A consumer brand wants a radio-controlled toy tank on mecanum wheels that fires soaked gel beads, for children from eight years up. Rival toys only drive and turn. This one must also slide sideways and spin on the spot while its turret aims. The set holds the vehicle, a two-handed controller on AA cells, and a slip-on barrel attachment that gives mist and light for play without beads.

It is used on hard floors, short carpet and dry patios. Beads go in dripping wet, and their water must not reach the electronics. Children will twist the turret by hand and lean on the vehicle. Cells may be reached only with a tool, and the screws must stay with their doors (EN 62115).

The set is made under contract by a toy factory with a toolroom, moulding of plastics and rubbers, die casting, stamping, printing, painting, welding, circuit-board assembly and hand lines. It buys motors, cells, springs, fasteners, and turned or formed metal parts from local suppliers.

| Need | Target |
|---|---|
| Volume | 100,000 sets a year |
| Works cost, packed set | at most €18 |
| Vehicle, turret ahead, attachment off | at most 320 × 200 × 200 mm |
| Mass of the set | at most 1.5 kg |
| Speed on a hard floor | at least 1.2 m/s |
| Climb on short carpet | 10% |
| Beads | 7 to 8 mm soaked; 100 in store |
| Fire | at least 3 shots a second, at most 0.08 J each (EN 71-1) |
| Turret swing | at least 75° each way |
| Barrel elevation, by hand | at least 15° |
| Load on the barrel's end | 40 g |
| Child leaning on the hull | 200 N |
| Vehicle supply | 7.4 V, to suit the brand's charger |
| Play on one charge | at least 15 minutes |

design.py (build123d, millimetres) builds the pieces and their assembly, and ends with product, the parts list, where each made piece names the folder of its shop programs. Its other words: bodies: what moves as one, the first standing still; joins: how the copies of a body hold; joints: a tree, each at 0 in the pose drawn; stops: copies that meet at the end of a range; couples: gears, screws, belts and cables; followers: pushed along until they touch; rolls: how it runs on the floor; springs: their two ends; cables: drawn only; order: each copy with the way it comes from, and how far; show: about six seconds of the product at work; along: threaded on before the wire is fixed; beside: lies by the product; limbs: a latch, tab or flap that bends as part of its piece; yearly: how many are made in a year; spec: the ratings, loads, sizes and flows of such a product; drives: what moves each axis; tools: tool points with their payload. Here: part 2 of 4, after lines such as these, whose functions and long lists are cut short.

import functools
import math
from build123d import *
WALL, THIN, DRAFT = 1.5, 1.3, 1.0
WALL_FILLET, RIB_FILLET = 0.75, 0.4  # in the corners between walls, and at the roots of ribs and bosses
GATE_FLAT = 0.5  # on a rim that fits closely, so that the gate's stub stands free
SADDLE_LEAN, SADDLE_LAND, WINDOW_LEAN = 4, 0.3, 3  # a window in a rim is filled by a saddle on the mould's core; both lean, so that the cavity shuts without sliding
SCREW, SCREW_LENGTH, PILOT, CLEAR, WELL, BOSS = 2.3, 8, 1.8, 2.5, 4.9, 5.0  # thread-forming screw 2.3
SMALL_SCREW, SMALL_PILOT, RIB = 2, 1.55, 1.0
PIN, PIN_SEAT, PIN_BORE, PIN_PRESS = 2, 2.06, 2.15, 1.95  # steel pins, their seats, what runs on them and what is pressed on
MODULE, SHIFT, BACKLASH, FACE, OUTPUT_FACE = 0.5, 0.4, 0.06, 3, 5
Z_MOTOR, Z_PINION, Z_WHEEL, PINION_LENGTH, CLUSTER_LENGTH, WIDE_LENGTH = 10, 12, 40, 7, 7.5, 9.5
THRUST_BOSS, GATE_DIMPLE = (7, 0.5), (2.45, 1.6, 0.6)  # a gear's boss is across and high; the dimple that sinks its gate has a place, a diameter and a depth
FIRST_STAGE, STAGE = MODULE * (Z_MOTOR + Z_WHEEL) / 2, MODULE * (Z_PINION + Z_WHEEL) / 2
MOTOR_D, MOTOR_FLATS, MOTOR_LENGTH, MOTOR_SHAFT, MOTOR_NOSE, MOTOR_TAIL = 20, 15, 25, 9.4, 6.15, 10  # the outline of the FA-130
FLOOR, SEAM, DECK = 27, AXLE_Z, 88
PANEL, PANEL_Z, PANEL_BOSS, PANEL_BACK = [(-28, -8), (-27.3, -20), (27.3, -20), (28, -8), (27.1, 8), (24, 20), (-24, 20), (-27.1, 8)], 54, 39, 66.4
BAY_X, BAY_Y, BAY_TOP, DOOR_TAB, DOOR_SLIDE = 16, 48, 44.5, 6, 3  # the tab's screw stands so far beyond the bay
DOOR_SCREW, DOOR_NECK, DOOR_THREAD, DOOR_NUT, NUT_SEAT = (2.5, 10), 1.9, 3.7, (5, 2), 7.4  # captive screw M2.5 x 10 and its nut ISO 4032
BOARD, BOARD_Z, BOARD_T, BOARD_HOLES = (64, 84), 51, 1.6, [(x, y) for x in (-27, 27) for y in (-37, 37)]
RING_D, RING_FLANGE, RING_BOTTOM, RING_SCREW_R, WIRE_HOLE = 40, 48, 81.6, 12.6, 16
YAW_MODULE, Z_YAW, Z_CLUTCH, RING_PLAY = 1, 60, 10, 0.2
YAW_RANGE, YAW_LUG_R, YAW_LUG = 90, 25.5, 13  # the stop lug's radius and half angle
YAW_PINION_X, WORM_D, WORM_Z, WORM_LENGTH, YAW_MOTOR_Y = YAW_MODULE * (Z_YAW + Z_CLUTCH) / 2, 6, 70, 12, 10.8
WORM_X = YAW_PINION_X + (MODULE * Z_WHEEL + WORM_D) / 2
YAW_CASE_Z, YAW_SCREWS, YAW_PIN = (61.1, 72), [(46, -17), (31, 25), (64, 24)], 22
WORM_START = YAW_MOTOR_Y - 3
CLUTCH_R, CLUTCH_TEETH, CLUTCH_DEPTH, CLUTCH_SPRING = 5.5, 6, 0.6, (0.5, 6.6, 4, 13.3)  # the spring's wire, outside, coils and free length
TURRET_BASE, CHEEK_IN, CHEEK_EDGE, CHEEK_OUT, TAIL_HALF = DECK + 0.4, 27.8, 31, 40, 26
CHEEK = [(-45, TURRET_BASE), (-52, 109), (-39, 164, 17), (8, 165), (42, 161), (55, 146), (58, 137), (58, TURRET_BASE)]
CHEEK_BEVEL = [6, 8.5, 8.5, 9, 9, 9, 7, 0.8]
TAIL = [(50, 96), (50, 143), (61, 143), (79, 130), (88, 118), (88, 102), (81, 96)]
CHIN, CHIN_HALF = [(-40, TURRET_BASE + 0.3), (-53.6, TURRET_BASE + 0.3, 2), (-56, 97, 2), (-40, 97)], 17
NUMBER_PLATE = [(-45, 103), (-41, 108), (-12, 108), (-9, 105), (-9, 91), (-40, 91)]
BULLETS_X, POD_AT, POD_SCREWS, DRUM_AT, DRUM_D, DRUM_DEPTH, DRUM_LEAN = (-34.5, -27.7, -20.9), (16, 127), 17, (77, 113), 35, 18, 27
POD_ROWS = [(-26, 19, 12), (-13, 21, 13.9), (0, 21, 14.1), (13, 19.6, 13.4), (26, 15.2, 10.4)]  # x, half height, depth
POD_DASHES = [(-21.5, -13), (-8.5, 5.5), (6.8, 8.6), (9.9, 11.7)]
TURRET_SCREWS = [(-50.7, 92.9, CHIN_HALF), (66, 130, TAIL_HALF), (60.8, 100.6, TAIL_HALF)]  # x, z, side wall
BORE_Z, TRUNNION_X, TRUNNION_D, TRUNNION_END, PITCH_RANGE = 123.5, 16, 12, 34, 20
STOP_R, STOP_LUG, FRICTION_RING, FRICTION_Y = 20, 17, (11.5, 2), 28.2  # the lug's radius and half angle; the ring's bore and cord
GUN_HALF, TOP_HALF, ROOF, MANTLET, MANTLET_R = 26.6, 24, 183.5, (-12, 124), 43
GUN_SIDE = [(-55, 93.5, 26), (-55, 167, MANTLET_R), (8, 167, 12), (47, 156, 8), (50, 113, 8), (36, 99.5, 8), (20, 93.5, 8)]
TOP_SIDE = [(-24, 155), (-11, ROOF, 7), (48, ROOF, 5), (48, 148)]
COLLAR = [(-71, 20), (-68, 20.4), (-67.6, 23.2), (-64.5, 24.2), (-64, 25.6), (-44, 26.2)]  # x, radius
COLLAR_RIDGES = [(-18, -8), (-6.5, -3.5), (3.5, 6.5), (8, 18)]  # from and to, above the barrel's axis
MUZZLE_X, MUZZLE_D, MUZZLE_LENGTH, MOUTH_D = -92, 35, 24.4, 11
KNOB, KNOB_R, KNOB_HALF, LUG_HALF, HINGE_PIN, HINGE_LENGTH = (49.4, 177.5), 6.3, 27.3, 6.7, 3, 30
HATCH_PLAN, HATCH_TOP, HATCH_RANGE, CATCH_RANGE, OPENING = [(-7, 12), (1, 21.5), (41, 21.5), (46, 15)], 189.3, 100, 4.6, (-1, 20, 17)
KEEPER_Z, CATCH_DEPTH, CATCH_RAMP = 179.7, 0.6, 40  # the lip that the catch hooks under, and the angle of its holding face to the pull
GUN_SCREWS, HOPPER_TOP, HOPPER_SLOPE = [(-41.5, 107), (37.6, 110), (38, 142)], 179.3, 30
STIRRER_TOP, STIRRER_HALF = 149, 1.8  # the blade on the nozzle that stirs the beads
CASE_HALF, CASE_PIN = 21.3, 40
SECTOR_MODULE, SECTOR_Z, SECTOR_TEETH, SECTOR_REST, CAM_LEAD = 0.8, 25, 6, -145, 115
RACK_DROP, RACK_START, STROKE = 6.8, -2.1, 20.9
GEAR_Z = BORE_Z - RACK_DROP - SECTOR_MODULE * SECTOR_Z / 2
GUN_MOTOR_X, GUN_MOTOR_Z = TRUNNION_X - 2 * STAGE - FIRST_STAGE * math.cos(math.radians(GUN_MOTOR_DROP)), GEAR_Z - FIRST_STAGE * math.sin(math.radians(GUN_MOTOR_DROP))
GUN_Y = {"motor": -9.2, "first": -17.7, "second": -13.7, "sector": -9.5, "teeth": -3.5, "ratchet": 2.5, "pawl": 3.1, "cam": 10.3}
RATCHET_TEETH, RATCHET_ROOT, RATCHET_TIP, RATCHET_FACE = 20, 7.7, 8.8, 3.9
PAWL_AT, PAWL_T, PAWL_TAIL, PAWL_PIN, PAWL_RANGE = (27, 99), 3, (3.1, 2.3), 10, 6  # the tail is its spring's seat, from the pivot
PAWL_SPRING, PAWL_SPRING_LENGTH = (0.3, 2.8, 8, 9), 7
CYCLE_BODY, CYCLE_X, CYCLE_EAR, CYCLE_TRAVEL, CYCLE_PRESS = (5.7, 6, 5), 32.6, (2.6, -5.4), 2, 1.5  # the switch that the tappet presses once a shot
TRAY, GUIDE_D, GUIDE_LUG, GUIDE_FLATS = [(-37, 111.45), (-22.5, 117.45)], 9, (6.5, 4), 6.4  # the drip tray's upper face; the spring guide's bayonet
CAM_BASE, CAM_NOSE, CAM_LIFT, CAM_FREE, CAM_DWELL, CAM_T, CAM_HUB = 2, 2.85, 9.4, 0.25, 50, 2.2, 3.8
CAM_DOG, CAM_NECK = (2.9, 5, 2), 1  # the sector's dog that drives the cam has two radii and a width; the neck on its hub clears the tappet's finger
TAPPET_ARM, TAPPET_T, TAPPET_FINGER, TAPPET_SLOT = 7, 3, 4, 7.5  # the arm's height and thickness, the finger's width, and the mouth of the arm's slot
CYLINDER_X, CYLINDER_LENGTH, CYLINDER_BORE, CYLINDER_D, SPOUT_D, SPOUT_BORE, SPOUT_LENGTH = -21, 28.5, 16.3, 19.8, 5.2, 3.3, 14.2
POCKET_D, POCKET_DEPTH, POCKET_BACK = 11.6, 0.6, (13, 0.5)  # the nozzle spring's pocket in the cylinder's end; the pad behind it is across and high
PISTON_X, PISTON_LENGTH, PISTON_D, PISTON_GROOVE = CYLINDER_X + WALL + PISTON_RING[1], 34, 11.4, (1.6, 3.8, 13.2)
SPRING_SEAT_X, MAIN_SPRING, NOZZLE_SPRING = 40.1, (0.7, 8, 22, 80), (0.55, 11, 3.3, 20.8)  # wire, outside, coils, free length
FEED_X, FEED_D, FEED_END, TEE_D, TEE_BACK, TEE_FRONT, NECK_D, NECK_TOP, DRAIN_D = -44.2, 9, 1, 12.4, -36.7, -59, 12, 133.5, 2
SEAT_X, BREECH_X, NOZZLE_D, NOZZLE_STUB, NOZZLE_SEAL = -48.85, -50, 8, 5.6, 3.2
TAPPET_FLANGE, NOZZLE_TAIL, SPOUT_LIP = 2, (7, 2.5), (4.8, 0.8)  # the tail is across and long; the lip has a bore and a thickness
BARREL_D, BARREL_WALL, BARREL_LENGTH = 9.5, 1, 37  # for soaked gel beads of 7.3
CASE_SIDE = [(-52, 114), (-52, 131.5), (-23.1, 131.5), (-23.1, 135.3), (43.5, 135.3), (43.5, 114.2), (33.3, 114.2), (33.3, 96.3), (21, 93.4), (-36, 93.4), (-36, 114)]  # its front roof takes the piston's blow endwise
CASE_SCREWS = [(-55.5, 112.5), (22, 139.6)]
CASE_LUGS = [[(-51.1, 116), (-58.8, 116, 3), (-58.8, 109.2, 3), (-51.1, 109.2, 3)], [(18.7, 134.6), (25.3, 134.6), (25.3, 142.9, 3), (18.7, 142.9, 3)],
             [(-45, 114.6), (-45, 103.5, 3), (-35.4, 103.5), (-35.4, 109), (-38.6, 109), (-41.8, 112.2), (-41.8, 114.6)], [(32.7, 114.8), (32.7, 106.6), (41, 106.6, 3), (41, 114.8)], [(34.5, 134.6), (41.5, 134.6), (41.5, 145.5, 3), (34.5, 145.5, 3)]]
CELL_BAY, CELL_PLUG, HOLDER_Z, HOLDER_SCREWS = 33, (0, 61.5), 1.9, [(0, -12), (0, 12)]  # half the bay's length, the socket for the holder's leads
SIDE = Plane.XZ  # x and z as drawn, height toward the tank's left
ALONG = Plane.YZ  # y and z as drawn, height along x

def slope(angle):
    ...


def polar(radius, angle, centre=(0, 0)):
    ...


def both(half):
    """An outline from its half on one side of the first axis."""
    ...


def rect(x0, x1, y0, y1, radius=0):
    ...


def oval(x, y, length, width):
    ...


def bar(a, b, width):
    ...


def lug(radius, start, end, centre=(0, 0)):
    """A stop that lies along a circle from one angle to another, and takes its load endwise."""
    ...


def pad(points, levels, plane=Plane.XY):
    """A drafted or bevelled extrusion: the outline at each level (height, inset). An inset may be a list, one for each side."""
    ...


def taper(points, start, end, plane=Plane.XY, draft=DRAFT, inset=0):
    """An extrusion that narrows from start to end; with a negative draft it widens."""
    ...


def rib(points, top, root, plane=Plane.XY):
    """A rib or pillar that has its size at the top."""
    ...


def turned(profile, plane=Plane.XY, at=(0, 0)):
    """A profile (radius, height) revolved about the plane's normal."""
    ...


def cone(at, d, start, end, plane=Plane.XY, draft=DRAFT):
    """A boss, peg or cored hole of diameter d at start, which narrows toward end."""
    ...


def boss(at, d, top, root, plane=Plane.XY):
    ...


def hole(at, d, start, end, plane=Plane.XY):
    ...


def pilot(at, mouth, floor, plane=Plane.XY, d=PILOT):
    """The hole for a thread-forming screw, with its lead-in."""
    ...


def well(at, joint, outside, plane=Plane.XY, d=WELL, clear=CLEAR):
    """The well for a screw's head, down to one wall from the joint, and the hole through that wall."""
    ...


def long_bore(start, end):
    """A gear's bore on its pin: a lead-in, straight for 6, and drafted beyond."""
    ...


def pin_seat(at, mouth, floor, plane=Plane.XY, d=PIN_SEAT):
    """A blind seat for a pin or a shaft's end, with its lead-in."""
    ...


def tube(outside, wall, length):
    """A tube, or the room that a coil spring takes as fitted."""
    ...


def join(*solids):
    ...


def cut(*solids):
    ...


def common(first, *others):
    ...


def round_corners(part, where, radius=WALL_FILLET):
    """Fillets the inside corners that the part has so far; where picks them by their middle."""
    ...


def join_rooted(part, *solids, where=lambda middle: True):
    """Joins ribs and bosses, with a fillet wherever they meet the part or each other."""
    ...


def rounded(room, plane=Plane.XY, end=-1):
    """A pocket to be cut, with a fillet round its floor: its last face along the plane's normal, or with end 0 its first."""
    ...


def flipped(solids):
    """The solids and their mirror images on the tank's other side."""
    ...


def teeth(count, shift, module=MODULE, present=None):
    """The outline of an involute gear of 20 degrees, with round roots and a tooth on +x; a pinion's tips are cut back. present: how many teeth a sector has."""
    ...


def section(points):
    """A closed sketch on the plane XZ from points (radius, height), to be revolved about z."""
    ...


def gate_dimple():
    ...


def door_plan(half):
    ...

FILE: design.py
def make_side_panel():
    """z points outward from the back of its flange."""
    face, r = 4.2, PANEL_BOSS / 2
    with BuildPart() as part:
        join(taper(PANEL, 0, face), taper(rect(-30.5, 30.5, -19, 8, 1), 0, THIN))
        revolve(section([(0, 1), (r, 1), (r - 0.1, face + 1.6), (r - 2.2, face + 3.6), (0, face + 3.6)]), Axis.Z)
        join(taper(both([(-26, 4.5), (-18, 6.8)]), face - 0.5, face + 1.6, draft=8))
        cut(taper(rect(-23.5, 23.5, -17.8, 17.8, 3), 0, face - WALL), turned([(0, 0), (r - 2, 0), (r - 2.1, face + 1), (r - 3.2, face + 2.1), (0, face + 2.1)]))
        cut(taper(both([(-24.4, 3), (-20.4, 4.2)]), face + 2, face + 0.4, draft=8))
        join(*[taper(rect(x - 0.35, x + 0.35, -4.3, 4.3), face + 0.3, face + 1.1, draft=8) for x in (-23.1, -21.7)])
    return part.part


def bay_door(half):
    with BuildPart() as part:
        join(taper(door_plan(half), 0, WALL))
        edge = door_plan(half)[0][1] - 0.05
        join(taper([(edge, 0.8), (edge + 3, 0.8), (edge + 3, WALL + 1.4), (edge - 2.2, WALL + 1.4), (edge - 2.2, WALL + 0.1), (edge, WALL + 0.1)], -6, 6, ALONG, 0))
        cut(hole((0, half + DOOR_TAB), DOOR_SCREW[0] + 0.2, -1, 2))
    return part.part


def make_battery_door():
    return bay_door(BAY_Y)


def make_cell_door():
    return bay_door(CELL_BAY)


def make_main_board():
    with BuildPart() as part:
        with BuildSketch():
            RectangleRounded(*BOARD, 2)
            with Locations(*BOARD_HOLES):
                Circle(1.35, mode=Mode.SUBTRACT)
        extrude(amount=BOARD_T)
    return part.part


# Turret mount and yaw drive

RING_SCREWS = [polar(RING_SCREW_R, angle) for angle in (0, 120, 240)]
RING_TOP = TURRET_BASE + WALL + 0.3 - RING_BOTTOM  # the flange's underside


def make_turret_ring():
    """z = 0 is its lower face, on the yaw gear. A standpipe round the leads keeps stray water out of the hull."""
    r, half = RING_D / 2, RING_FLANGE / 2
    with BuildPart() as part:
        join(taper(rect(-half, half, -half, half, 3), RING_TOP, RING_TOP + THIN))
        revolve(section([(0, 0), (r - 0.5, 0), (r - 0.1, 0.5), (r, RING_TOP + 0.5), (0, RING_TOP + 0.5)]), Axis.Z)
        round_corners(part, lambda middle: abs(middle.Z - RING_TOP) < 0.01)
        cut(rounded(cone((0, 0), RING_D - 2 * WALL, RING_TOP + THIN, WALL), end=0))
        join_rooted(part, *[boss(at, BOSS, 7, 1) for at in RING_SCREWS], boss((0, 0), WIRE_HOLE + 5.4, RING_TOP + THIN, 1), where=lambda middle: middle.Z < 6.9)
        cut(cone((0, 0), WIRE_HOLE + 3, 0, RING_TOP + THIN, draft=0.6), *[pilot(at, 0, 8) for at in RING_SCREWS])
    return part.part


def make_yaw_gear():
    """z = 0 is its upper face; the spigot centres it in the ring, and the lug meets the deck's stops."""
    with BuildPart() as part:
        extrude(teeth(Z_YAW, -SHIFT, YAW_MODULE), -FACE)
        join(turned([(0, -1), (WIRE_HOLE / 2 + 1.44, -1), (WIRE_HOLE / 2 + 1.44, 1), (WIRE_HOLE / 2 + 1.1, 1.4), (0, 1.4)]), taper(lug(YAW_LUG_R, 180 - YAW_LUG, 180 + YAW_LUG), -1, 3.5))
        cut(turned([(9.7, -WALL), (26.2, -WALL), (26.4, -FACE), (9.5, -FACE)]), hole((0, 0), WIRE_HOLE, -FACE, 2), *[hole(at, CLEAR, -FACE, 1) for at in RING_SCREWS])
    return part.part


def make_yaw_case():
    low, top = YAW_CASE_Z
    x0, x1, y1, floor = WORM_X - MOTOR_D / 2 - 1.6, WORM_X + MOTOR_D / 2 + 1.6, YAW_MOTOR_Y + MOTOR_LENGTH + 1.6, low + THIN
    plan = [(YAW_PINION_X - 12.4, -12.4, 10), (x1, -12.4, 6), (x1, y1, 2), (x0, y1, 2), (x0, 12.4, 1), (YAW_PINION_X - 12.4, 12.4, 10)]
    with BuildPart() as part:
        join(taper(plan, top, low))
        join(*[taper(rect(x - 6.5 * (x > x1) - 3.4, x + 6.5 * (x < x0) + 3.4, y - 3.4, y + 3.4 + 3 * (y < 0), 3), top, top - WALL) for x, y in YAW_SCREWS])
        cut(rounded(taper(plan, top, floor, inset=THIN), end=0))
        join_rooted(part, boss((YAW_PINION_X, 0), BOSS, WORM_Z - 3.2 - CLUTCH_DEPTH, floor - 0.5), rib(rect(WORM_X - 6.5, x1 - 0.8, YAW_MOTOR_Y - 1.5, YAW_MOTOR_Y - 0.15), top, floor - 0.5))
        slot = lambda d: [(WORM_X - d / 2, WORM_Z - d / 2, d / 2 - 0.05), (WORM_X + d / 2, WORM_Z - d / 2, d / 2 - 0.05), (WORM_X + d / 2 + 0.1, top + 1), (WORM_X - d / 2 - 0.1, top + 1)]
        cut(taper(slot(MOTOR_NOSE + 0.1), 2 - YAW_MOTOR_Y, -YAW_MOTOR_Y, SIDE, 0), taper(slot(MOTOR_TAIL + 0.05), 2 - y1, -y1 - 1, SIDE, 0))
        cut(pin_seat((YAW_PINION_X, 0), WORM_Z - 3.2 - CLUTCH_DEPTH, floor + 1), *[hole(at, CLEAR, top - 2, top) for at in YAW_SCREWS])
    return part.part


def worm_bore(reach):
    step, r = MOTOR_SHAFT - YAW_MOTOR_Y + WORM_START, PIN_PRESS / 2
    return turned([(0, -reach), (r + 0.3, -reach), (r + 0.3, 0), (r, 0.5), (r, step), (0.7, step), (0.63, WORM_LENGTH + 1), (0, WORM_LENGTH + 1)])


def make_worm():
    """One start, right hand. z = 0 is the end toward the motor, whose shaft stops on a step in the bore."""
    lead, root, tip = math.pi * MODULE, WORM_D / 2 - 0.45, WORM_D / 2 + 0.6
    gap = lambda r: 0.35 + (r - WORM_D / 2) * slope(20)
    with BuildPart() as part:
        Cylinder(tip, WORM_LENGTH, align=(Align.CENTER, Align.CENTER, Align.MIN))
        profile = section([(root, -gap(root)), (tip + 0.1, -gap(tip + 0.1)), (tip + 0.1, gap(tip + 0.1)), (root, gap(root))])
        turn = Solid.sweep(profile, Wire([Edge.make_helix(lead, lead, WORM_D / 2)]), is_frenet=True)
        for k in range(-1, math.ceil(WORM_LENGTH / lead) + 1):
            cut(turn.moved(Pos(0, 0, k * lead)))
        cut(worm_bore(1))
    return part.part


def clutch_tooth(play):
    """A blunt cone that points down from z = 0; its flank of 41 degrees lets go both ways."""
    return turned([(0, 0.1), (1.2 + play, 0.1), (1.2 + play, 0), (0.5 + play, -CLUTCH_DEPTH - play), (0, -CLUTCH_DEPTH - play)])


def make_worm_wheel():
    """z = 0 is the middle of its teeth. The spring under it presses its dimples onto the pinion's cones."""
    with BuildPart() as part:
        extrude(teeth(Z_WHEEL, -SHIFT), FACE / 2, both=True)
        join(hole((0, 0), BOSS, -3, -1))
        with Locations((0, 0, FACE / 2)), PolarLocations(CLUTCH_R, 2 * CLUTCH_TEETH):
            cut(clutch_tooth(0.02))
        Hole(PIN_BORE / 2)
    return part.part


def make_clutch_pinion():
    """z = 0 is the underside of its flange."""
    with BuildPart() as part:
        join(cone((0, 0), 2 * CLUTCH_R + 3.4, 0, FACE))
        extrude(teeth(Z_CLUTCH, SHIFT, YAW_MODULE).moved(Pos(0, 0, FACE)), 8)
        with PolarLocations(CLUTCH_R, CLUTCH_TEETH):
            add(clutch_tooth(0))
        cut(long_bore(0, 11))
    return part.part


CLUTCH_SPRING_LENGTH = WORM_Z - FACE / 2 - YAW_CASE_Z[0] - THIN


def make_clutch_spring():
    return tube(CLUTCH_SPRING[1], CLUTCH_SPRING[0], CLUTCH_SPRING_LENGTH)


# Turret and gun. Each half is drawn as the left one, on the plane SIDE; the right one is mirrored and takes the screws' heads

TRUNNION = (TRUNNION_X, BORE_Z)
BARREL_AXIS = Plane(origin=(0, 0, BORE_Z), x_dir=(0, 1, 0), z_dir=(1, 0, 0))
LEFT = Solid.make_box(400, 100, 300, Plane(origin=(-200, -100, 0)))
DRUM_PEG, DRUM_PEG_D = (-14.1, 0), 4.6


def cross_screws(places, right, inset=0):
    """Bosses from the joint out to the side wall: with pilot holes on the left, with wells on the right."""
    join(*[boss((x, z), WELL + 2.2 if right else BOSS, inset, side - 0.7, SIDE) for x, z, side in places])
    cut(*[well((x, z), inset, side + 1, SIDE) if right else pilot((x, z), inset, min(side - WALL, inset + 16), SIDE) for x, z, side in places])


def gun_room():
    """The opening between the cheeks. Its two ends, at the sill and at the tail, lean for the mould's saddle."""
    edge = [(-70, 97.2), (30, 97.2), (47.5, 137.6), (57, 137.6), (59.4, 143.8), (61, 150), (61, 180), (-70, 180)]
    return pad(edge, [(0, 0), (CHEEK_IN, [CHEEK_IN * slope(DRAFT if side in (1, 2) else WINDOW_LEAN) for side in range(len(edge))])], SIDE)


def ring_hole():
    """Its upper edge is bevelled for the fillet under the ring's flange."""
    r, floor = RING_D / 2 + 0.1, TURRET_BASE + WALL
    return turned([(0, DECK - 3), (r, DECK - 3), (r, floor - 0.6), (r + 1, floor + 0.4), (0, floor + 0.4)])


def leaning(points, top):
    """The room for a mould's saddle under an outline that lies at the height top."""
    return pad([point[:2] for point in points], [(0, -SADDLE_LAND - top * slope(SADDLE_LEAN)), (top, -SADDLE_LAND)], SIDE)


def turret_saddles(right):
    """The mould's saddles in the gun's room and in the ring's hole."""
    floor = rect(-RING_D, RING_D, TURRET_BASE + SADDLE_LAND, TURRET_BASE + 1)
    saddles = [common(gun_room(), leaning(CHEEK, CHEEK_IN) + leaning(TAIL, TAIL_HALF)), common(ring_hole(), leaning(floor, RING_D / 2 + 2))]
    return [saddle.mirror(Plane.XZ) if right else saddle for saddle in saddles]


def turret_shell(right):
    lean, edge = slope(0.6), CHEEK_EDGE - 0.6
    floor = TURRET_BASE + WALL
    with BuildPart() as part:
        join(pad(CHEEK, [(0, 0), (CHEEK_EDGE, CHEEK_EDGE * lean), (CHEEK_OUT, CHEEK_BEVEL)], SIDE), pad(TAIL, [(0, 0), (TAIL_HALF - 1.5, 0.4), (TAIL_HALF, 1.8)], SIDE),
             taper(CHIN, 0, CHIN_HALF, SIDE), pad(NUMBER_PLATE, [(CHEEK_EDGE, 0), (CHEEK_OUT + 2, 0.2), (CHEEK_OUT + 3, 1.1)], SIDE),
             pad(rect(37.5, 51.5, 91.5, 101, 1), [(CHEEK_EDGE, 0), (CHEEK_OUT + 1.5, 0.2), (CHEEK_OUT + 2.2, 0.8)], SIDE), pad(rect(47, 58.5, 113, 137), [(TAIL_HALF - 1, 0), (34.5, 0.2), (36, 1.6)], SIDE))
        cut(pad(CHEEK, [(0, WALL), (edge, WALL + edge * lean), (CHEEK_OUT - WALL, [max(b, WALL) + 0.6 for b in CHEEK_BEVEL])], SIDE), pad(TAIL, [(0, WALL), (TAIL_HALF - 2.2, WALL + 0.4), (TAIL_HALF - WALL, 2.5)], SIDE),
            taper(NUMBER_PLATE, edge, CHEEK_OUT + 1.4, SIDE, inset=WALL), taper(rect(39, 50, 93, 99.5), edge, CHEEK_OUT + 0.6, SIDE),
            taper(rect(46, 56, 114.6, 135.4), edge - 2, 34.3, SIDE))
        cut(gun_room())
        # Cartridges, the sill under the pod and the bolt heads behind it
        bullet = [(0, 108), (2.6, 108), (2.6, 110), (2.2, 110.3), (2.2, 113.5), (2.6, 113.8), (2.6, 117), (2.1, 119.5), (1.1, 121.4), (0, 122)]
        outside = Solid.make_box(200, 10, 100, Plane(origin=(-100, -CHEEK_OUT - 9.5, 80)))
        join(*[common(turned(bullet, at=(x, 0.05 - CHEEK_OUT)), outside) for x in BULLETS_X], taper([(-10, 97), (12, 97), (14, 99), (38, 99), (38, 101.5), (-10, 101.5)], CHEEK_OUT - 0.5, CHEEK_OUT + 1.2, SIDE, 10),
             taper(rect(-10, 38, 91, 94), CHEEK_OUT - 0.5, CHEEK_OUT + 0.8, SIDE, 10), taper(rect(41.6, 47.6, 116, 138, 1), CHEEK_OUT - 0.5, CHEEK_OUT + 1.4, SIDE, 10),
             *[cone((44.6, z), 2.6, CHEEK_OUT, CHEEK_OUT + 2.4, SIDE, 10) for z in (120, 127, 134)],
             taper(rect(43, 46, 94, 98.5), CHEEK_OUT + 1.8, CHEEK_OUT + 2.9, SIDE, 10))
        # Trunnion bearing with the friction ring's seat, pitch stops, the ribs that key the ring and dam drips, and the drain before them
        root, face, seat, journal = CHEEK_OUT - 0.7, GUN_HALF + 0.3, TRUNNION_D / 2 + 0.8 * FRICTION_RING[1], TRUNNION_D / 2 + 0.15
        stops = [(90 + STOP_LUG, 35), (90 - STOP_LUG - PITCH_RANGE - 0.1, -35)]
        join_rooted(part, boss(TRUNNION, 2 * (seat + WALL), face, root, SIDE), *[rib(lug(STOP_R, start, start + sweep, TRUNNION), CHEEK_IN, root, SIDE) for start, sweep in stops],
                    *[rib(bar(polar(seat + 1, start + sweep * k, TRUNNION), polar(STOP_R, start + sweep * k, TRUNNION), THIN), CHEEK_IN + 3.6, root, SIDE) for start, sweep in stops for k in (0.1, 0.9)],
                    where=lambda middle: middle.Y < -CHEEK_IN - 4)
        join(*[rib(rect(x - 0.7, x + 0.7, floor - 0.4, floor + 1.4), 0, root, SIDE) for x in (-RING_FLANGE / 2 - 1.05, RING_FLANGE / 2 + 1.05)])
        cut(turned([(0, face), (seat + 0.4, face), (seat + 0.02, face + 0.5), (seat, FRICTION_Y + 1.3), (journal, FRICTION_Y + 1.3), (journal - 0.09, CHEEK_OUT - WALL), (0, CHEEK_OUT - WALL)], SIDE, TRUNNION),
            ring_hole(), hole((-32, 0), 2 * DRAIN_D, DECK, floor + 0.5))
        cut(*[hole((POD_AT[0] + way * POD_SCREWS, POD_AT[1]), CLEAR, 37, 41, SIDE) for way in (-1, 1)], hole(DRUM_AT, CLEAR, 23, 27, SIDE),
            hole((DRUM_AT[0] + DRUM_PEG[0], DRUM_AT[1] + DRUM_PEG[1]), DRUM_PEG_D + 0.2, 23, 27, SIDE))
        x, z, side = TURRET_SCREWS[-1]
        join(rib(rect(x - 2.4 - right, x + 2.4 + right, TAIL[0][1] + 1, z), 0, side - 1.2, SIDE))
        cross_screws(TURRET_SCREWS, right)
        if right:
            mirror(about=Plane.XZ, mode=Mode.REPLACE)
    return part.part


def make_turret_shell_left():
    return turret_shell(False)


def make_turret_shell_right():
    return turret_shell(True)


def pod_body(wall):
    """Lofted through POD_ROWS; with a wall, what lies that far inside it."""
    wires = []
    for x, half, depth in POD_ROWS:
        half, depth = half - wall, depth - wall
        side = [(half + 0.1, -1), (half - 0.5, 0.35 * depth), (half - 2.6, 0.72 * depth), (half - 8, 0.95 * depth)]
        points = [Vector(x, y, z) for y, z in [*side, (0, depth), *[(-y, z) for y, z in reversed(side)]]]
        wires.append(Wire([Edge.make_spline(points, parameters=[0, 1, 2, 3.2, 5.6, 8, 9.2, 10.2, 11.2]), Edge.make_line(points[-1], points[0])]))
    return common(Solid.make_loft(wires), taper(rect(-25, 25, -30, 30), 0, 20, draft=2, inset=wall))


def make_pod():
    """z points outward from the cheek."""
    stub = lambda y, wall: pad(rect(-29.5, -20, y - 6.5, y + 6.5, 2.6), [(0, wall), (8 - wall / 2, wall + 0.3), (10.2 - wall, wall / 2 + 1.4)])
    with BuildPart() as part:
        add(pod_body(0))
        cut(taper(rect(-11.8, -11.2, -30, 30), -1, 20, draft=-0.6).cut(pod_body(0.3)))
        join(*[stub(y, 0) for y in (-8.7, 8.7)], *[pad(oval(12.7, y, 11, 5.4), [(10.8, -0.1), (12.4, 0), (14.7, 0.5)]) for y in (-8.3, 8.3)])
        crown = pod_body(-0.6)
        join(*[common(taper(rect(x0, x1, -1.2, 1.2), 11.5, 16), crown) for x0, x1 in POD_DASHES])
        cut(pod_body(WALL), *[stub(y, WALL) for y in (-8.7, 8.7)])
        join(*[boss((way * POD_SCREWS, 0), BOSS, 0, 12.4) for way in (-1, 1)])
        cut(*[pilot((way * POD_SCREWS, 0), 0, 11) for way in (-1, 1)])
    return part.part


def drum(right):
    """z points outward from the tail. The stub tubes are open at the back."""
    r, back, axis = DRUM_D / 2, 6, 10
    lean = Plane.XY.rotated((0, 0, -DRUM_LEAN))
    tubes = [(-3.8, 44), (3.8, 41)]

    def tube(x, end, wall):
        w = 3.6 - wall
        profile = [(x - w - 0.1, back), (x + w + 0.1, back), (x + w, axis + w, w - 0.1), (x - w, axis + w, w - 0.1)]
        return common(taper(profile, -20, -50, SIDE, 0), taper(rect(-12, 12, 24 + 3.9 * bool(wall), end - wall), back, 16)).moved(lean.location)

    with BuildPart() as part:
        revolve(section([(0, 0), (r - 0.15, 0), (r, back), (r - 0.2, DRUM_DEPTH - 2), (r - 2, DRUM_DEPTH), (0, DRUM_DEPTH)]), Axis.Z)
        join(pad(rect(-9, 9, 8, 26.5), [(back, 0), (13, 0.2), (14.5, 1.5)], lean), *[tube(x, end, 0) for x, end in tubes])
        join(common(cone((0, 0), DRUM_D + 1.2, back, 12), taper([(0, 0), polar(25, 120), polar(25, 150)], back, 12)), pad(rect(-r - 0.8, 2 - r, -2.5, 2.5), [(back, 0), (9.5, 0.1), (10.3, 0.7)]))  # pads on its front
        cut(turned([(0, 0), (r - 1.4, 0), (r - 1.7, DRUM_DEPTH - 2.6), (r - 2.8, DRUM_DEPTH - WALL), (0, DRUM_DEPTH - WALL)]), rounded(taper(rect(-7.5, 7.5, 17.8, 25.1, 1), back, 13, lean)),
            *[tube(x, end, 1.2) for x, end in tubes])
        join(boss(DRUM_PEG, DRUM_PEG_D, -1.4, DRUM_DEPTH - 1.4))
        join_rooted(part, boss((0, 0), BOSS, 0, DRUM_DEPTH - 1), *[rib(bar(polar(2, angle), polar(r - 1.3, angle), 1.1), 0.3, DRUM_DEPTH - 1.1) for angle in (60, 180, 300)], where=lambda middle: middle.Z > 1)
        cut(pilot((0, 0), 0, DRUM_DEPTH - WALL))
        if right:
            mirror(about=Plane.XZ, mode=Mode.REPLACE)
    return part.part


def make_drum_left():
    return drum(False)


def make_drum_right():
    return drum(True)


def rounded_side(points, half, wall):
    """One half of the gun's body, with a softened edge."""
    return pad(points, [(0, wall), (half - 3.6 - wall / 4, wall + 0.3), (half - 1 - wall * 0.7, wall * 0.75 + 1.3), (half - wall, wall * 0.4 + 3.6)], SIDE)

def hopper_underside(x):
    return NECK_TOP + 1.1 + (x - FEED_X - NECK_D / 2 - THIN) * slope(HOPPER_SLOPE)


def gun_windows():
    """The openings under the hatch, under the launcher and for the hatch's lug. Their edges lean for the mould's saddles."""
    x0, x1, opening = OPENING
    return (taper(rect(x0 - 0.1, x1 + 0.6, ROOF - 4, ROOF + 4), 0, opening, SIDE, WINDOW_LEAN), taper([(-38.3, 88), (35.4, 88), (35.4, 102.5), (-38.3, 100)], 0, CASE_HALF + 0.6, SIDE, WINDOW_LEAN),
            taper(rect(41.2, 60, 171.9, 187), 0, LUG_HALF + 0.2, SIDE, WINDOW_LEAN))


def gun_saddles(right):
    """The mould's saddles in these openings and in the muzzle's."""
    (hatch, belly, hinge), (kx, kz), mouth = gun_windows(), KNOB, MUZZLE_D / 2 + 0.1
    saddles = [common(hatch, leaning(TOP_SIDE, OPENING[2])), common(belly, leaning(GUN_SIDE, CASE_HALF + 0.6)),
               common(hinge + taper(rect(47, 60, 166, 173), 0, LUG_HALF + 0.2, SIDE, 0), leaning(rect(30, kx + KNOB_R, kz - KNOB_R, kz + KNOB_R), LUG_HALF + 0.2)),
               common(hole((0, 0), 2 * mouth, COLLAR[0][0] - 3, COLLAR[0][0] + 1, BARREL_AXIS), leaning(rect(COLLAR[0][0], 0, 0, ROOF), mouth + 1))]
    return [saddle.mirror(Plane.XZ) if right else saddle for saddle in saddles]


def gun_shell(right):
    x0, (hatch, belly, hinge) = OPENING[0], gun_windows()
    on_mantlet = lambda angle, u0, u1, h0, h1: [polar(MANTLET_R + h, angle + math.degrees(u / MANTLET_R), MANTLET) for u, h in ((u0, h0), (u0 + 0.5, h1), (u1 - 0.5, h1), (u1, h0))]
    flange = MUZZLE_X + MUZZLE_LENGTH
    with BuildPart() as part:
        join(rounded_side(GUN_SIDE, GUN_HALF, 0), rounded_side(TOP_SIDE, TOP_HALF, 0),
             common(turned([(0, COLLAR[0][0]), *[(r, x) for x, r in COLLAR], (0, COLLAR[-1][0])], BARREL_AXIS), LEFT))
        join(turned([(0, 0), (KNOB_R + 0.1, 0), (KNOB_R - 0.15, KNOB_HALF - 1), (KNOB_R - 1.1, KNOB_HALF), (0, KNOB_HALF)], SIDE, KNOB))
        ridge = turned([(23, -66.8), (24, -66.7), (24.4, -65.4), (23.4, -65.3)], BARREL_AXIS)
        join(*[common(ridge, taper(rect(-70, -60, BORE_Z + z0, BORE_Z + z1), 10, 30, SIDE)) for z0, z1 in COLLAR_RIDGES],
             taper(TOP_SIDE, TOP_HALF - 1.6, TOP_HALF + 0.4, SIDE, 8, 1.9).cut(taper(TOP_SIDE, TOP_HALF + 0.5, TOP_HALF - 2, SIDE, 8, 3.4)))  # the border round the damper
        damper = [(0, -12), (1.3, -12), (1.3, -6), (3, -5.6), (3, -2), (2.2, -1.8), (2.2, 0), (3.6, 0.3), (3.6, 13), (2.8, 13.3), (2.8, 20), (1, 20.3), (1, 26), (0, 26)]  # beside the hopper
        join(common(turned([(r, x + 3) for r, x in damper], ALONG, (0.6 - TOP_HALF, 166.3)), Solid.make_box(100, 10, 20, Plane(origin=(-50, -TOP_HALF - 8.9, 156)))))
        cut(rounded_side(GUN_SIDE, GUN_HALF, WALL), rounded_side(TOP_SIDE, TOP_HALF, WALL),
            turned([(0, -72), (MUZZLE_D / 2 + 0.1, -72), (MUZZLE_D / 2 + 0.1, flange - 1.6), (19.1, flange - 1.6), (19.1, flange + 0.1), (MUZZLE_D / 2 + 0.1, flange + 0.1), (MUZZLE_D / 2 + 0.1, flange + 1.4),
                    (21.8, flange + 1.5), (22.8, -63.4), (24.1, -62.6), (24.6, -43), (0, -43)], BARREL_AXIS))
        # Slats, visor bar and step on the mantlet
        join(*[taper(on_mantlet(angle, -2, 2, -0.6, 0.8), 0, 16, SIDE, 0.6) for angle in (117, 126, 135)], taper(on_mantlet(143, -2.2, 2.2, -0.6, 2.8), 0, 14, SIDE, 0.6),
             taper(on_mantlet(106.5, -3.5, 3.5, -0.6, 2), 0, 15, SIDE, 0.6))
        # Trunnion, stop lug, and ribs that steady and carry the hopper and that key the spring's guide
        join(turned([(0, GUN_HALF - 1), (TRUNNION_D / 2, GUN_HALF - 1), (TRUNNION_D / 2 - 0.08, TRUNNION_END - 0.5), (TRUNNION_D / 2 - 0.5, TRUNNION_END), (0, TRUNNION_END)], SIDE, TRUNNION),
             taper(lug(STOP_R, 90 - STOP_LUG, 90 + STOP_LUG, TRUNNION), GUN_HALF - 1, 31, SIDE, 0.6),
             rib(rect(-14, -14 + THIN, 152, 160), 22.2, GUN_HALF - 1, SIDE), rib(rect(8, 8 + THIN, 151, hopper_underside(8) - 0.3), 12, GUN_HALF - 1, SIDE),
             rib(rect(SPRING_SEAT_X + 4.1, 48.3, BORE_Z - THIN / 2, BORE_Z + THIN / 2), GUIDE_FLATS / 2 + 0.15, GUN_HALF - 1.4, SIDE))
        cut(cone(TRUNNION, TRUNNION_D - 3, GUN_HALF - 2, TRUNNION_END - WALL, SIDE), hatch, belly)
        join(common(rib(rect(x0 - THIN, x0, KEEPER_Z, ROOF), 0, TOP_HALF, SIDE), rounded_side(TOP_SIDE, TOP_HALF, WALL / 2)))  # the keeper of the hatch's catch
        # The hatch's knobs, which hide the seats of its pin
        cut(cone(KNOB, 2 * KNOB_R - 2.6, 0, KNOB_HALF - WALL, SIDE), hinge, taper(rect(48, 60, 166, 173), 0, LUG_HALF + 0.2, SIDE, 0))
        join(*[rib(bar(polar(-0.4, angle, KNOB), polar(KNOB_R - 0.8, angle, KNOB), WALL), LUG_HALF + 0.2, KNOB_HALF - 1, SIDE) for angle in (0, 115, 245)])
        cut(cone(KNOB, HINGE_PIN + 0.16, LUG_HALF, HINGE_LENGTH / 2 + 0.3, SIDE, 0.55))
        cut(taper([polar(6, 55, KNOB), polar(6, 62, KNOB), polar(6, 235, KNOB), polar(6, 242, KNOB)], KNOB_HALF + 0.1, KNOB_HALF - 0.4, SIDE, 0))
        cross_screws([(x, z, GUN_HALF) for x, z in GUN_SCREWS], right, WALL)
        if right:
            mirror(about=Plane.XZ, mode=Mode.REPLACE)
    return part.part


def make_gun_shell_left():
    return gun_shell(False)


def make_gun_shell_right():
    return gun_shell(True)


def make_muzzle():
    """z runs back from its face."""
    r, end, mouth = MUZZLE_D / 2, MUZZLE_LENGTH, MOUTH_D / 2
    seat = BREECH_X - BARREL_LENGTH - MUZZLE_X - 0.3
    with BuildPart() as part:
        revolve(section([(mouth, 0), (r - 3.6, 0), (r - 0.35, 3.6), (r, end - WALL), (19, end - WALL), (19, end), (r - WALL, end), (r - 1.85, 4.2), (r - 4.3, WALL), (6.9, WALL), (6.4, 9),
                         (BARREL_D / 2 + 0.4, 9), (BARREL_D / 2 + 0.1, 8.5), (BARREL_D / 2 + 0.05, seat), (4.2, seat), (4.3, 2.6), (mouth - 0.3, 2.2)]), Axis.Z)
        fillet([e for e in part.edges().filter_by(GeomType.CIRCLE) if r - 4 < e.radius < r and e.arc_center.Z < 4 and abs(e.arc_center.Z - WALL) > 0.1], 2)
        fillet([e for e in part.edges().filter_by(GeomType.CIRCLE) if e.is_closed and round(e.arc_center.Z, 1) in (WALL, 4.2) and mouth < e.radius < r - 1], WALL_FILLET)  # inside
        cut(taper(rect(19 - GATE_FLAT, 20, -6, 6), end - WALL, end, draft=-DRAFT))
    return part.part


BARB_Z = KEEPER_Z - 0.05 - CATCH_DEPTH / slope(CATCH_RAMP)
CATCH = [(OPENING[0] + x, z) for x, z in ((0.3, HATCH_TOP - 1), (0.3, KEEPER_Z - 0.05 + 0.3 / slope(CATCH_RAMP)), (-CATCH_DEPTH, BARB_Z), (0.35, BARB_Z - 2), (1.25, BARB_Z - 2), (1.45, HATCH_TOP - 1))]


def hinge_bore(reach):
    return cone(KNOB, HINGE_PIN + 0.3, -LUG_HALF - 1, reach, SIDE, -0.55)


def make_hatch():
    """A pull of some 6 N on its tab cams the catch aside, with 1.2% of strain."""
    seat, plan, (kx, kz) = ROOF + 0.05, both(HATCH_PLAN), KNOB
    lid = pad(plan, [(seat, 0), (seat + 2.6, 0), (HATCH_TOP, 3.2)])
    with BuildPart() as part:
        join(lid, taper(rect(-14, -3, -7, 7, 3), seat + 1.6, seat + 3.4))
        cut(pad(plan, [(seat, WALL), (seat + 2, WALL + 0.2), (HATCH_TOP - WALL, 3.9)]))
        join(pad(rect(8, 24, -9, 9), [(HATCH_TOP - 0.5, 0), (HATCH_TOP + 2.9, [3, 9.5, 3, 4])]), *[taper(rect(x, x + 2, -11, 11), HATCH_TOP - 0.5, HATCH_TOP + 0.8, draft=12) for x in (27, 31, 35)],
             *flipped([taper(rect(4, 24, 12, 14), HATCH_TOP - 0.5, HATCH_TOP + 0.6, draft=12)]))
        # Hinge lug with its ribs and the finger that stops it open, and the catch
        finger = [Vector(u, v).rotate(Axis.Z, HATCH_RANGE - 90) + Vector(kx, kz) for u, v in ((0, -1.4), (7.4, -1.4), (7.4, 1.4), (0, 1.4))]
        neck = [(44.7, seat + 0.2), (kx - 3.6, kz - 0.9), (kx + 3, kz + 1.8), (kx + 0.4, kz + 6.6), (45, seat + 3.6), (44.7, seat + 3.2)]
        knuckle = [hole(KNOB, 7.4, -10, 10, SIDE), taper([(p.X, p.Y) for p in finger], -10, 10, SIDE, 0), taper(neck, -10, 10, SIDE, 0)]
        join_rooted(part, *[rib(rect(x, 41, y - 0.6, y + 0.6), seat + 0.1, HATCH_TOP - 1) for x, y in ((10, -6.8), (20, 0), (10, 6.8))])
        join(*[common(solid, pad(rect(40, 60, -LUG_HALF, LUG_HALF), [(171, 0.14), (seat, 0), (HATCH_TOP, 0.07)])) for solid in knuckle],
             common(rib(rect(40.5, 45.5, -LUG_HALF - 1.3, LUG_HALF + 1.3), seat + 0.1, HATCH_TOP - 1), lid),
             common(taper(CATCH, -4, 4, SIDE, 0), taper(rect(-5, 5, -3, 3), HATCH_TOP, BARB_Z - 3, draft=0.6)))
        cut(hinge_bore(10), taper(rect(OPENING[0] - 1.2, OPENING[0] + 0.32, -3.4, 3.4), CATCH[1][1], HATCH_TOP + 1, draft=-0.6), pad(rect(11.5, 18, -6, 6), [(HATCH_TOP - 2, 0), (HATCH_TOP + 1.2, [1.6, 3, 1.6, 1.2])]))
    return part.part


def hopper_room():
    """What the mantlet, the collar and the roof leave for the hopper."""
    return taper([(-52.6, 120), (-52.6, 164.6, MANTLET_R - 2.4), (-10, 164.6), (-6, HOPPER_TOP), (43, HOPPER_TOP), (43, 120)], -30, 30, SIDE, 0) + hole((0, 0), 47.6, -56, -44, BARREL_AXIS)


def hopper_saddle():
    """The mould's saddle, on which the hopper's falling rim lies."""
    return taper(rect(-51.7, -5, -22.3, 22.3), 140, HOPPER_TOP, draft=-SADDLE_LEAN).cut(hopper_room()).solid()


def make_hopper():
    """A funnel for 100 beads, whose faces all run into the throat; the floor still falls by 10 degrees at full elevation.
    The nozzle's stirrer works in the slot, through which the beads' water drains. Its rim follows the mantlet and the roof."""
    half, throat, knee, lip, foot = NECK_D / 2 + THIN, FEED_D / 2 + 0.2, 147, NECK_TOP + 0.6, NECK_TOP + 1.1
    outside = lambda z, side, front: (z, [-side, (foot - z) / slope(HOPPER_SLOPE), -side, -front])
    inside = lambda z, side, front: (z, [-side, (lip - z) / slope(HOPPER_SLOPE), -side, -front])
    with BuildPart() as part:
        join(pad(rect(FEED_X - half, FEED_X + half, -half, half), [(NECK_TOP - 1.8, 0.05), (foot, 0), outside(foot + 0.3, 0.01, 0.01), outside(knee, 14.4, 0.8), outside(ROOF, 14.8, 1.2)]))
        cut(pad(rect(FEED_X - throat - 0.2, FEED_X + 4, -4, 4), [inside(lip, 0, 0), inside(knee + 0.6, 16.5, 2), inside(ROOF + 1, 16.9, 2.4)]))
        add(hopper_room(), mode=Mode.INTERSECT)
        cut(turned([(0, NECK_TOP - 2), (NECK_D / 2 + 0.4, NECK_TOP - 2), (NECK_D / 2 + 0.08, NECK_TOP - 1.3), (NECK_D / 2 + 0.08, NECK_TOP), (throat, NECK_TOP), (throat, NECK_TOP + 3), (0, NECK_TOP + 3)], at=(FEED_X, 0)),
            taper(stirrer_slot(), NECK_TOP, STIRRER_TOP, draft=-0.6),
            taper([(OPENING[0] - 1.3, BARB_Z - 2.4), (OPENING[0] + 2, BARB_Z - 2.4), (OPENING[0] + 2.3, ROOF), (OPENING[0] - 1.6, ROOF)], -25, -15, SIDE, 0))  # the catch passes here as the hatch is fitted
    return part.part


# Launcher

TIP_X, NOZZLE_FLANGE = SEAT_X - 0.3, TEE_BACK + CAM_FREE + TAPPET_FLANGE  # the seal's face on its seat, and the flange's back
TAPPET_END, CYCLE_Y = TRUNNION_X + CAM_BASE + CAM_FREE + TAPPET_FINGER, GUN_Y["cam"] + CAM_T / 2
CAM_THROW = CAM_BASE + CAM_FREE + CAM_LIFT - CAM_NOSE  # to the centres of the lobe's corners
SECTOR_ANGLE = 90 - SECTOR_REST + 360 * (SECTOR_TEETH - 1) / SECTOR_Z
PAWL_SEAT = (PAWL_AT[0] + PAWL_TAIL[0], PAWL_AT[1] + PAWL_TAIL[1])
CYCLE_SCREW = (CYCLE_X + CYCLE_EAR[0], BORE_Z + CYCLE_EAR[1])


def stirrer_slot():
    return rect(NOZZLE_FLANGE - TAPPET_FLANGE - 0.25, NOZZLE_FLANGE + CAM_LIFT + 0.4, -STIRRER_HALF - 0.3, STIRRER_HALF + 0.3)


def drain_window(right):
    """Its sill and its front edge lean for the mould's saddle."""
    return pad(rect(-41.4, -34.2, 108.7 if right else 111.5, 116), [(0, 0), (CASE_HALF - THIN, [1.2, 0.2, 0.2, 1.2])], SIDE)


def lead_slot():
    """A narrowing slot, in which the leads wedge."""
    return taper(rect(-6.85, -4.75, 92, 96), 0, 12, SIDE, WINDOW_LEAN)


def case_half(right):
    floor = CASE_HALF - THIN
    first, second = TRUNNION_X - 2 * STAGE, TRUNNION_X - STAGE
    mouth, root, top = CYLINDER_X + CYLINDER_LENGTH, floor + 0.5, 134.5
    with BuildPart() as part:
        join(taper(CASE_SIDE, 0, CASE_HALF, SIDE, 0.6))
        cut(taper(CASE_SIDE, 0, floor, SIDE, 0.6, THIN))
        # Ribs that seat the T-piece, cylinder and spring guide, and the piston's rail
        webs = [rect(TEE_BACK - 0.4 - THIN, TEE_BACK - 0.4, 114.6, 130.8), rect(CYLINDER_X - 1.55, CYLINDER_X - 0.25, BORE_Z - TAPPET_ARM / 2 + 0.1 if right else 117, top), rect(-15, -13.7, 117.8, top), rect(2.5, 3.8, 117.8, top), rect(mouth + 0.25, mouth + 1.55, 117.8, top),
                rect(SPRING_SEAT_X - 1.6, SPRING_SEAT_X - 0.25, 115, top)]
        join(*[rib(points, 0, root, SIDE) for points in webs], rib(rect(mouth + 1, SPRING_SEAT_X - 1, BORE_Z + PISTON_D / 2 + 0.15, BORE_Z + PISTON_D / 2 + 1.5), 1.05, root, SIDE))
        round_corners(part, lambda middle: middle.Y < -WALL, 0.5)
        cut(turned([(0, -54), (TEE_D / 2 + 0.05, -54), (TEE_D / 2 + 0.05, -34), (POCKET_D / 2, -33), (POCKET_D / 2, CYLINDER_X), (CYLINDER_D / 2 + 0.05, CYLINDER_X + 1), (CYLINDER_D / 2 + 0.05, mouth), (8.7, mouth), (8.7, mouth + 1.8),
                    (GUIDE_D / 2 + 0.15, mouth + 1.8), (GUIDE_D / 2 + 0.15, SPRING_SEAT_X + 3), (GUIDE_D / 2 + 0.8, SPRING_SEAT_X + 3.8), (0, SPRING_SEAT_X + 3.8)], BARREL_AXIS),
            hole((FEED_X, 0), NECK_D + 0.2, BORE_Z, 133), hole((FEED_X - 4.5, 0), 2 * DRAIN_D, 113, 116))
        # The way in for the lugs of the spring's guide, the stirrer's slot, and the window and the drip nose by which the beads' water leaves ahead of the turret's dam
        cut(taper(rect(SPRING_SEAT_X + 1, SPRING_SEAT_X + 4, BORE_Z - GUIDE_LUG[1] / 2 - 0.3, BORE_Z + GUIDE_LUG[1] / 2 + 0.3), 0, GUIDE_LUG[0] + 0.5, SIDE),
            taper(stirrer_slot(), 129.5, 137, draft=0), drain_window(right))
        join(taper(rect(-36, -34.6, 92.1, 94.2), 0, CASE_HALF, SIDE, 0.6))
        # Motor cradle and the seats of the gear pins
        cradle = [rect(GUN_MOTOR_X + x, GUN_MOTOR_X + 0.8, GUN_MOTOR_Z + z - 0.65, GUN_MOTOR_Z + z + 0.65) for x, z in ((-6, -8.35), (-2, 8.35))]
        if right:
            tail = GUN_Y["motor"] + MOTOR_LENGTH
            join(boss((GUN_MOTOR_X, GUN_MOTOR_Z), MOTOR_TAIL + 3, tail + 0.1, root, SIDE), *[rib(points, 2, root, SIDE) for points in cradle])
            seat = CYCLE_Y + CYCLE_BODY[2] / 2  # of the cycle switch
            join(boss(CYCLE_SCREW, BOSS, seat, root, SIDE), rib(rect(CYCLE_SCREW[0] - 0.6, CYCLE_SCREW[0] + 0.6, CYCLE_SCREW[1], BORE_Z), seat, root, SIDE),
                 rib(rect(CYCLE_SCREW[0] - 1.5, CYCLE_SCREW[0] + 1.5, 115, CYCLE_SCREW[1]), seat, root, SIDE))
            cut(pilot(CYCLE_SCREW, seat, floor, SIDE, SMALL_PILOT))
            heights = {first: 17, second: 17, TRUNNION_X: GUN_Y["cam"] + CAM_HUB + 0.2}
            join(boss((first + 0.5, GEAR_Z - 7.7), 2.6, GUN_Y["first"] + FACE + 0.2, root, SIDE), boss((second - 5.5, GEAR_Z - 6.6), 2.6, GUN_Y["second"] + FACE + 0.2, root, SIDE))
            cut(hole((GUN_MOTOR_X, GUN_MOTOR_Z), MOTOR_TAIL + 0.1, tail, floor, SIDE), taper(rect(-30, 12, BORE_Z - TAPPET_SLOT / 2, BORE_Z + TAPPET_SLOT / 2), 0, GUN_Y["cam"] + TAPPET_T + 0.2, SIDE, 0.6),
                lead_slot())
        else:
            face = -GUN_Y["motor"] + 0.1
            join(rib(rect(GUN_MOTOR_X - 9.5, GUN_MOTOR_X - 5.5, GUN_MOTOR_Z - 1.5, GUN_MOTOR_Z + 1.5), face, root, SIDE),
                 *[rib(points, 0, root, SIDE) for points in cradle], rib(rect(-35.3, GUN_MOTOR_X - 10.2, GUN_MOTOR_Z - 0.7, GUN_MOTOR_Z + 0.7), 0, root, SIDE))
            # The drip tray roofs the motor from wall to wall, and falls forward at every elevation; its lip overhangs the right half's sill
            join(taper([*TRAY, *[(x, z - 1.1) for x, z in reversed(TRAY)]], 0.4 - floor, root, SIDE, -0.55).cut(taper(rect(-40, -35.3, 108, 114), 0, CASE_HALF, SIDE, 0.6)))
            # The pawl's post and its spring's seat, both tied to the wall
            x, z = PAWL_SEAT[0], PAWL_SEAT[1] + PAWL_SPRING_LENGTH
            join(boss(PAWL_AT, 4.4, 0.15 - GUN_Y["pawl"], root, SIDE), rib(rect(PAWL_AT[0] - 1.2, PAWL_AT[0] + 1.2, 95.6, PAWL_AT[1]), 0.3, root, SIDE), rib(rect(x, x + 2.4, z + 0.05, z + 1.2), 0.3, root, SIDE),
                 rib([(x - 2.6, z - 1.5), (x - 1.6, z - 1.5), (x - 1.6, z), (x + 1.6, z), (x + 1.6, z + 1.2), (x - 2.6, z + 1.2)], -GUN_Y["pawl"] - PAWL_T - 0.4, root, SIDE))
            cut(pin_seat(PAWL_AT, 0.15 - GUN_Y["pawl"], PAWL_PIN - GUN_Y["pawl"] - PAWL_T - 0.2, SIDE, PIN_PRESS))
            heights = {first: 0.7 - GUN_Y["first"], second: 0.7 - GUN_Y["second"], TRUNNION_X: 0.7 - GUN_Y["sector"]}
        join_rooted(part, *[boss((x, GEAR_Z), 5.6 if right and x == TRUNNION_X else 4.4, height, root, SIDE) for x, height in heights.items()])
        cut(*[pin_seat((x, GEAR_Z), height, CASE_PIN / 2 + 0.1, SIDE) for x, height in heights.items()])
        # Lugs: two for its own screws, three that the gun shells' bosses clamp
        join(*[taper(points, 0, WALL, SIDE) for points in CASE_LUGS], *([] if right else [cone(at, BOSS, 1, 8, SIDE) for at in CASE_SCREWS]))
        cut(*[hole(at, CLEAR, -1, 2, SIDE) if right else pilot(at, 0, 9, SIDE) for at in CASE_SCREWS], *[hole(at, CLEAR, -1, 2, SIDE) for at in GUN_SCREWS])
        if right:
            mirror(about=Plane.XZ, mode=Mode.REPLACE)
    return part.part


def make_launcher_case_left():
    return case_half(False)


def make_launcher_case_right():
    return case_half(True)


def cam_dog(play):
    """The outline of the sector gear's dog, which points to the cam's lobe."""
    inner, outer, width = CAM_DOG
    return rect(inner - 3 * play, outer + 3 * play, -width / 2 - play, width / 2 + play, 0.5)


def make_sector_gear():
    """z points to the tank's right from the wheel's face: wheel, sector, ratchet and the cam's dog. The last sector tooth is on +x."""
    wheel, sector, cam = [GUN_Y[key] - GUN_Y["sector"] for key in ("teeth", "ratchet", "cam")]
    pitch, first, web = 360 / RATCHET_TEETH, SECTOR_ANGLE - 268, wheel + 1  # at rest a tooth stands 2 degrees past the pawl's nose
    ratchet = [polar(r, first + k * pitch + angle) for k in range(RATCHET_TEETH) for r, angle in ((RATCHET_ROOT, 0), (RATCHET_TIP, 0), (RATCHET_TIP, 2.5))]
    with BuildPart() as part:
        extrude(teeth(Z_WHEEL, -SHIFT), wheel)
        extrude(teeth(SECTOR_Z, 0, SECTOR_MODULE, SECTOR_TEETH).moved(Pos(0, 0, wheel)), sector - wheel)
        join(taper(ratchet, sector, sector + RATCHET_FACE, draft=0.6))
        cut(cone((0, 0), 15.2, 0, web), cone((0, 0), 12.6, sector + RATCHET_FACE, web + 2))
        join(turned([(0, -THRUST_BOSS[1]), (THRUST_BOSS[0] / 2, -THRUST_BOSS[1]), (3.6, web + 1), (3.2, web + 1), (3.07, cam - CAM_NECK), (0, cam - CAM_NECK)]), boss((0, 0), 2 * CAM_BASE, cam, cam - CAM_NECK),
             rib(cam_dog(0), cam + CAM_T, web + 1).rotate(Axis.Z, 360 * (SECTOR_TEETH - 1) / SECTOR_Z + CAM_LEAD))
        cut(long_bore(-THRUST_BOSS[1], cam), gate_dimple())
    return part.part


def make_pawl():
    """Keeps the main spring from turning the gears back. Its pivot is the z axis, and it lies as seen from the tank's left."""
    (nose, level), (tail, seat), h = (TRUNNION_X - PAWL_AT[0], GEAR_Z - PAWL_AT[1] - RATCHET_ROOT - 0.15), PAWL_TAIL, PAWL_T / 2
    outline = [(nose, level), (nose, level - 2.6), (nose + 5, level - 2.6), (0.8, -2.1, 1.5), (tail + 1.4, -0.4), (tail + 1.4, seat), (-1.6, seat, 1.5), (nose + 5, level - 0.35), (nose + 1.6, level - 1.1)]
    with BuildPart() as part:
        join(taper(outline, -h, h, draft=0), taper(rect(tail - 0.7, tail + 0.7, seat - 1, seat + 3), -0.7, 0.7, draft=0))  # the tongue stands in the spring
        Hole(PIN_BORE / 2)
    return part.part


def make_pawl_spring():
    return tube(PAWL_SPRING[1], PAWL_SPRING[0], PAWL_SPRING_LENGTH)


def make_feed_cam():
    """Its dwell keeps the nozzle back while a bead falls. It runs on the sector's pin, so that its base is small and its lobe passes the next gear's pin."""
    flank = CAM_DWELL / 2 + math.degrees(math.acos((CAM_BASE - CAM_NOSE) / CAM_THROW))  # where the flank faces
    corner, heel = Vector(polar(CAM_THROW, CAM_DWELL / 2)), polar(CAM_BASE, flank)
    with BuildPart() as part:
        with BuildSketch():
            with BuildLine():
                CenterArc((0, 0), CAM_THROW + CAM_NOSE, 0, CAM_DWELL / 2)
                nose = CenterArc(corner, CAM_NOSE, CAM_DWELL / 2, flank - CAM_DWELL / 2)
                Line(nose @ 1, heel)
                CenterArc((0, 0), CAM_BASE, flank, 180 - flank)
                mirror(about=Plane.XZ)
            make_face()
        extrude(amount=CAM_T)
        join(cone((0, 0), 2 * CAM_BASE, CAM_T, CAM_HUB))
        cut(hole((0, 0), PIN_BORE, 0, CAM_HUB), taper(cam_dog(0.08), 0, CAM_T, draft=0))
    return part.part


def make_cylinder():
    """z runs back from its closed end; the spout points forward, out of the nozzle spring's pocket."""
    r, bore, end, pocket, back, floor = CYLINDER_D / 2, CYLINDER_BORE / 2, CYLINDER_LENGTH, POCKET_D / 2, POCKET_BACK[0] / 2, WALL + POCKET_BACK[1]
    with BuildPart() as part:
        revolve(section([(SPOUT_BORE / 2, -SPOUT_LENGTH), (SPOUT_D / 2 - 0.13, -SPOUT_LENGTH), (SPOUT_D / 2, POCKET_DEPTH), (pocket - 0.1, POCKET_DEPTH), (pocket, 0), (r - 0.3, 0), (r, end),
                         (bore + 0.55, end), (bore + 0.25, end - 0.6), (bore, WALL), (back, WALL), (back - 0.3, floor), (SPOUT_BORE / 2 + 0.15, floor)]), Axis.Z)
    return part.part


def piston_bore(start):
    return cone((0, 0), 8.6, 2, start, ALONG, -0.55)


def make_piston():
    """x runs back from its face. The rack's second tooth is left out, so that the sector's first tooth finds its way in.
    The seal floats in its groove and only brushes the bore: two ports let air in past it as the piston is drawn, and the shot's pressure spreads it."""
    head, r, (g0, g1, groove) = CYLINDER_BORE / 2 - 0.12, PISTON_D / 2, PISTON_GROOVE
    pitch, m = math.pi * SECTOR_MODULE, SECTOR_MODULE
    with BuildPart() as part:
        join(turned([(0, 0), (head - 0.4, 0), (head, 0.4), (head, g0 - 0.06), (groove / 2, g0), (groove / 2, g1), (head, g1 + 0.06), (head, 5.2), (r, 5.4), (r, PISTON_LENGTH - 0.2), (0, PISTON_LENGTH)], ALONG))
        join(taper(rect(4.5, PISTON_LENGTH - 0.3, -0.85, 0.85), r - 0.6, head - 0.05), taper(rect(4.5, PISTON_LENGTH - 0.3, -2.6, 2.6), -4.4, 1.25 * m - RACK_DROP))
        join(common(hole((0, 0), 2 * head - 0.04, 4, PISTON_LENGTH, ALONG), pad(rect(4.5, PISTON_LENGTH - 0.3, -9, 9), [(-3, 0.05), (0, 0), (0.9, 0.02)])))  # wings that run in the cylinder
        half = lambda depth: pitch / 4 - BACKLASH - depth * slope(20)
        for k in (0, *range(2, SECTOR_TEETH)):
            x = TRUNNION_X + RACK_START - PISTON_X - k * pitch
            join(taper([(x - half(-1.3 * m), 1.3 * m - RACK_DROP), (x - half(m), -m - RACK_DROP), (x + half(m), -m - RACK_DROP), (x + half(-1.3 * m), 1.3 * m - RACK_DROP)], -2.5, 2.5, SIDE, 0))
        cut(piston_bore(PISTON_LENGTH + 1), *[taper(rect(-1, g0 + 0.5, -1.2, 1.2), way * (head + 1), way * (groove / 2 - 0.8)) for way in (-1, 1)])
    return part.part


def make_spring_guide():
    """z points forward from the spring's seat. It follows the spring into the shut case and is locked by a quarter turn; the gun's shells key its flats."""
    r, (reach, width) = GUIDE_D / 2, GUIDE_LUG
    with BuildPart() as part:
        revolve(section([(1.95, -6), (r - 0.05, -6), (r, -2), (r, 0), (3.1, 0), (2.8, 27), (2, 28), (0, 28), (0, 26.5), (1.6, 26.5)]), Axis.Z)
        join(*[taper(rect(way * (r - 1), way * reach, -width / 2, width / 2, 0.5), -2, 0, draft=0) for way in (-1, 1)])
        cut(*[taper(rect(-r, r, way * GUIDE_FLATS / 2, way * (r + 1)), -3.6, -7, draft=0) for way in (-1, 1)])
    return part.part


def nozzle_bore(reach):
    """It widens toward the spout, out to reach behind the nozzle."""
    step, end, r = TIP_X + NOZZLE_SEAL + 0.8, NOZZLE_FLANGE + NOZZLE_TAIL[1] + reach, SPOUT_D / 2 - 0.07
    return turned([(0, TIP_X), (1.75, TIP_X), (1.8, step), (r, step), (r + (end - step) * slope(0.55), end), (0, end)], ALONG)
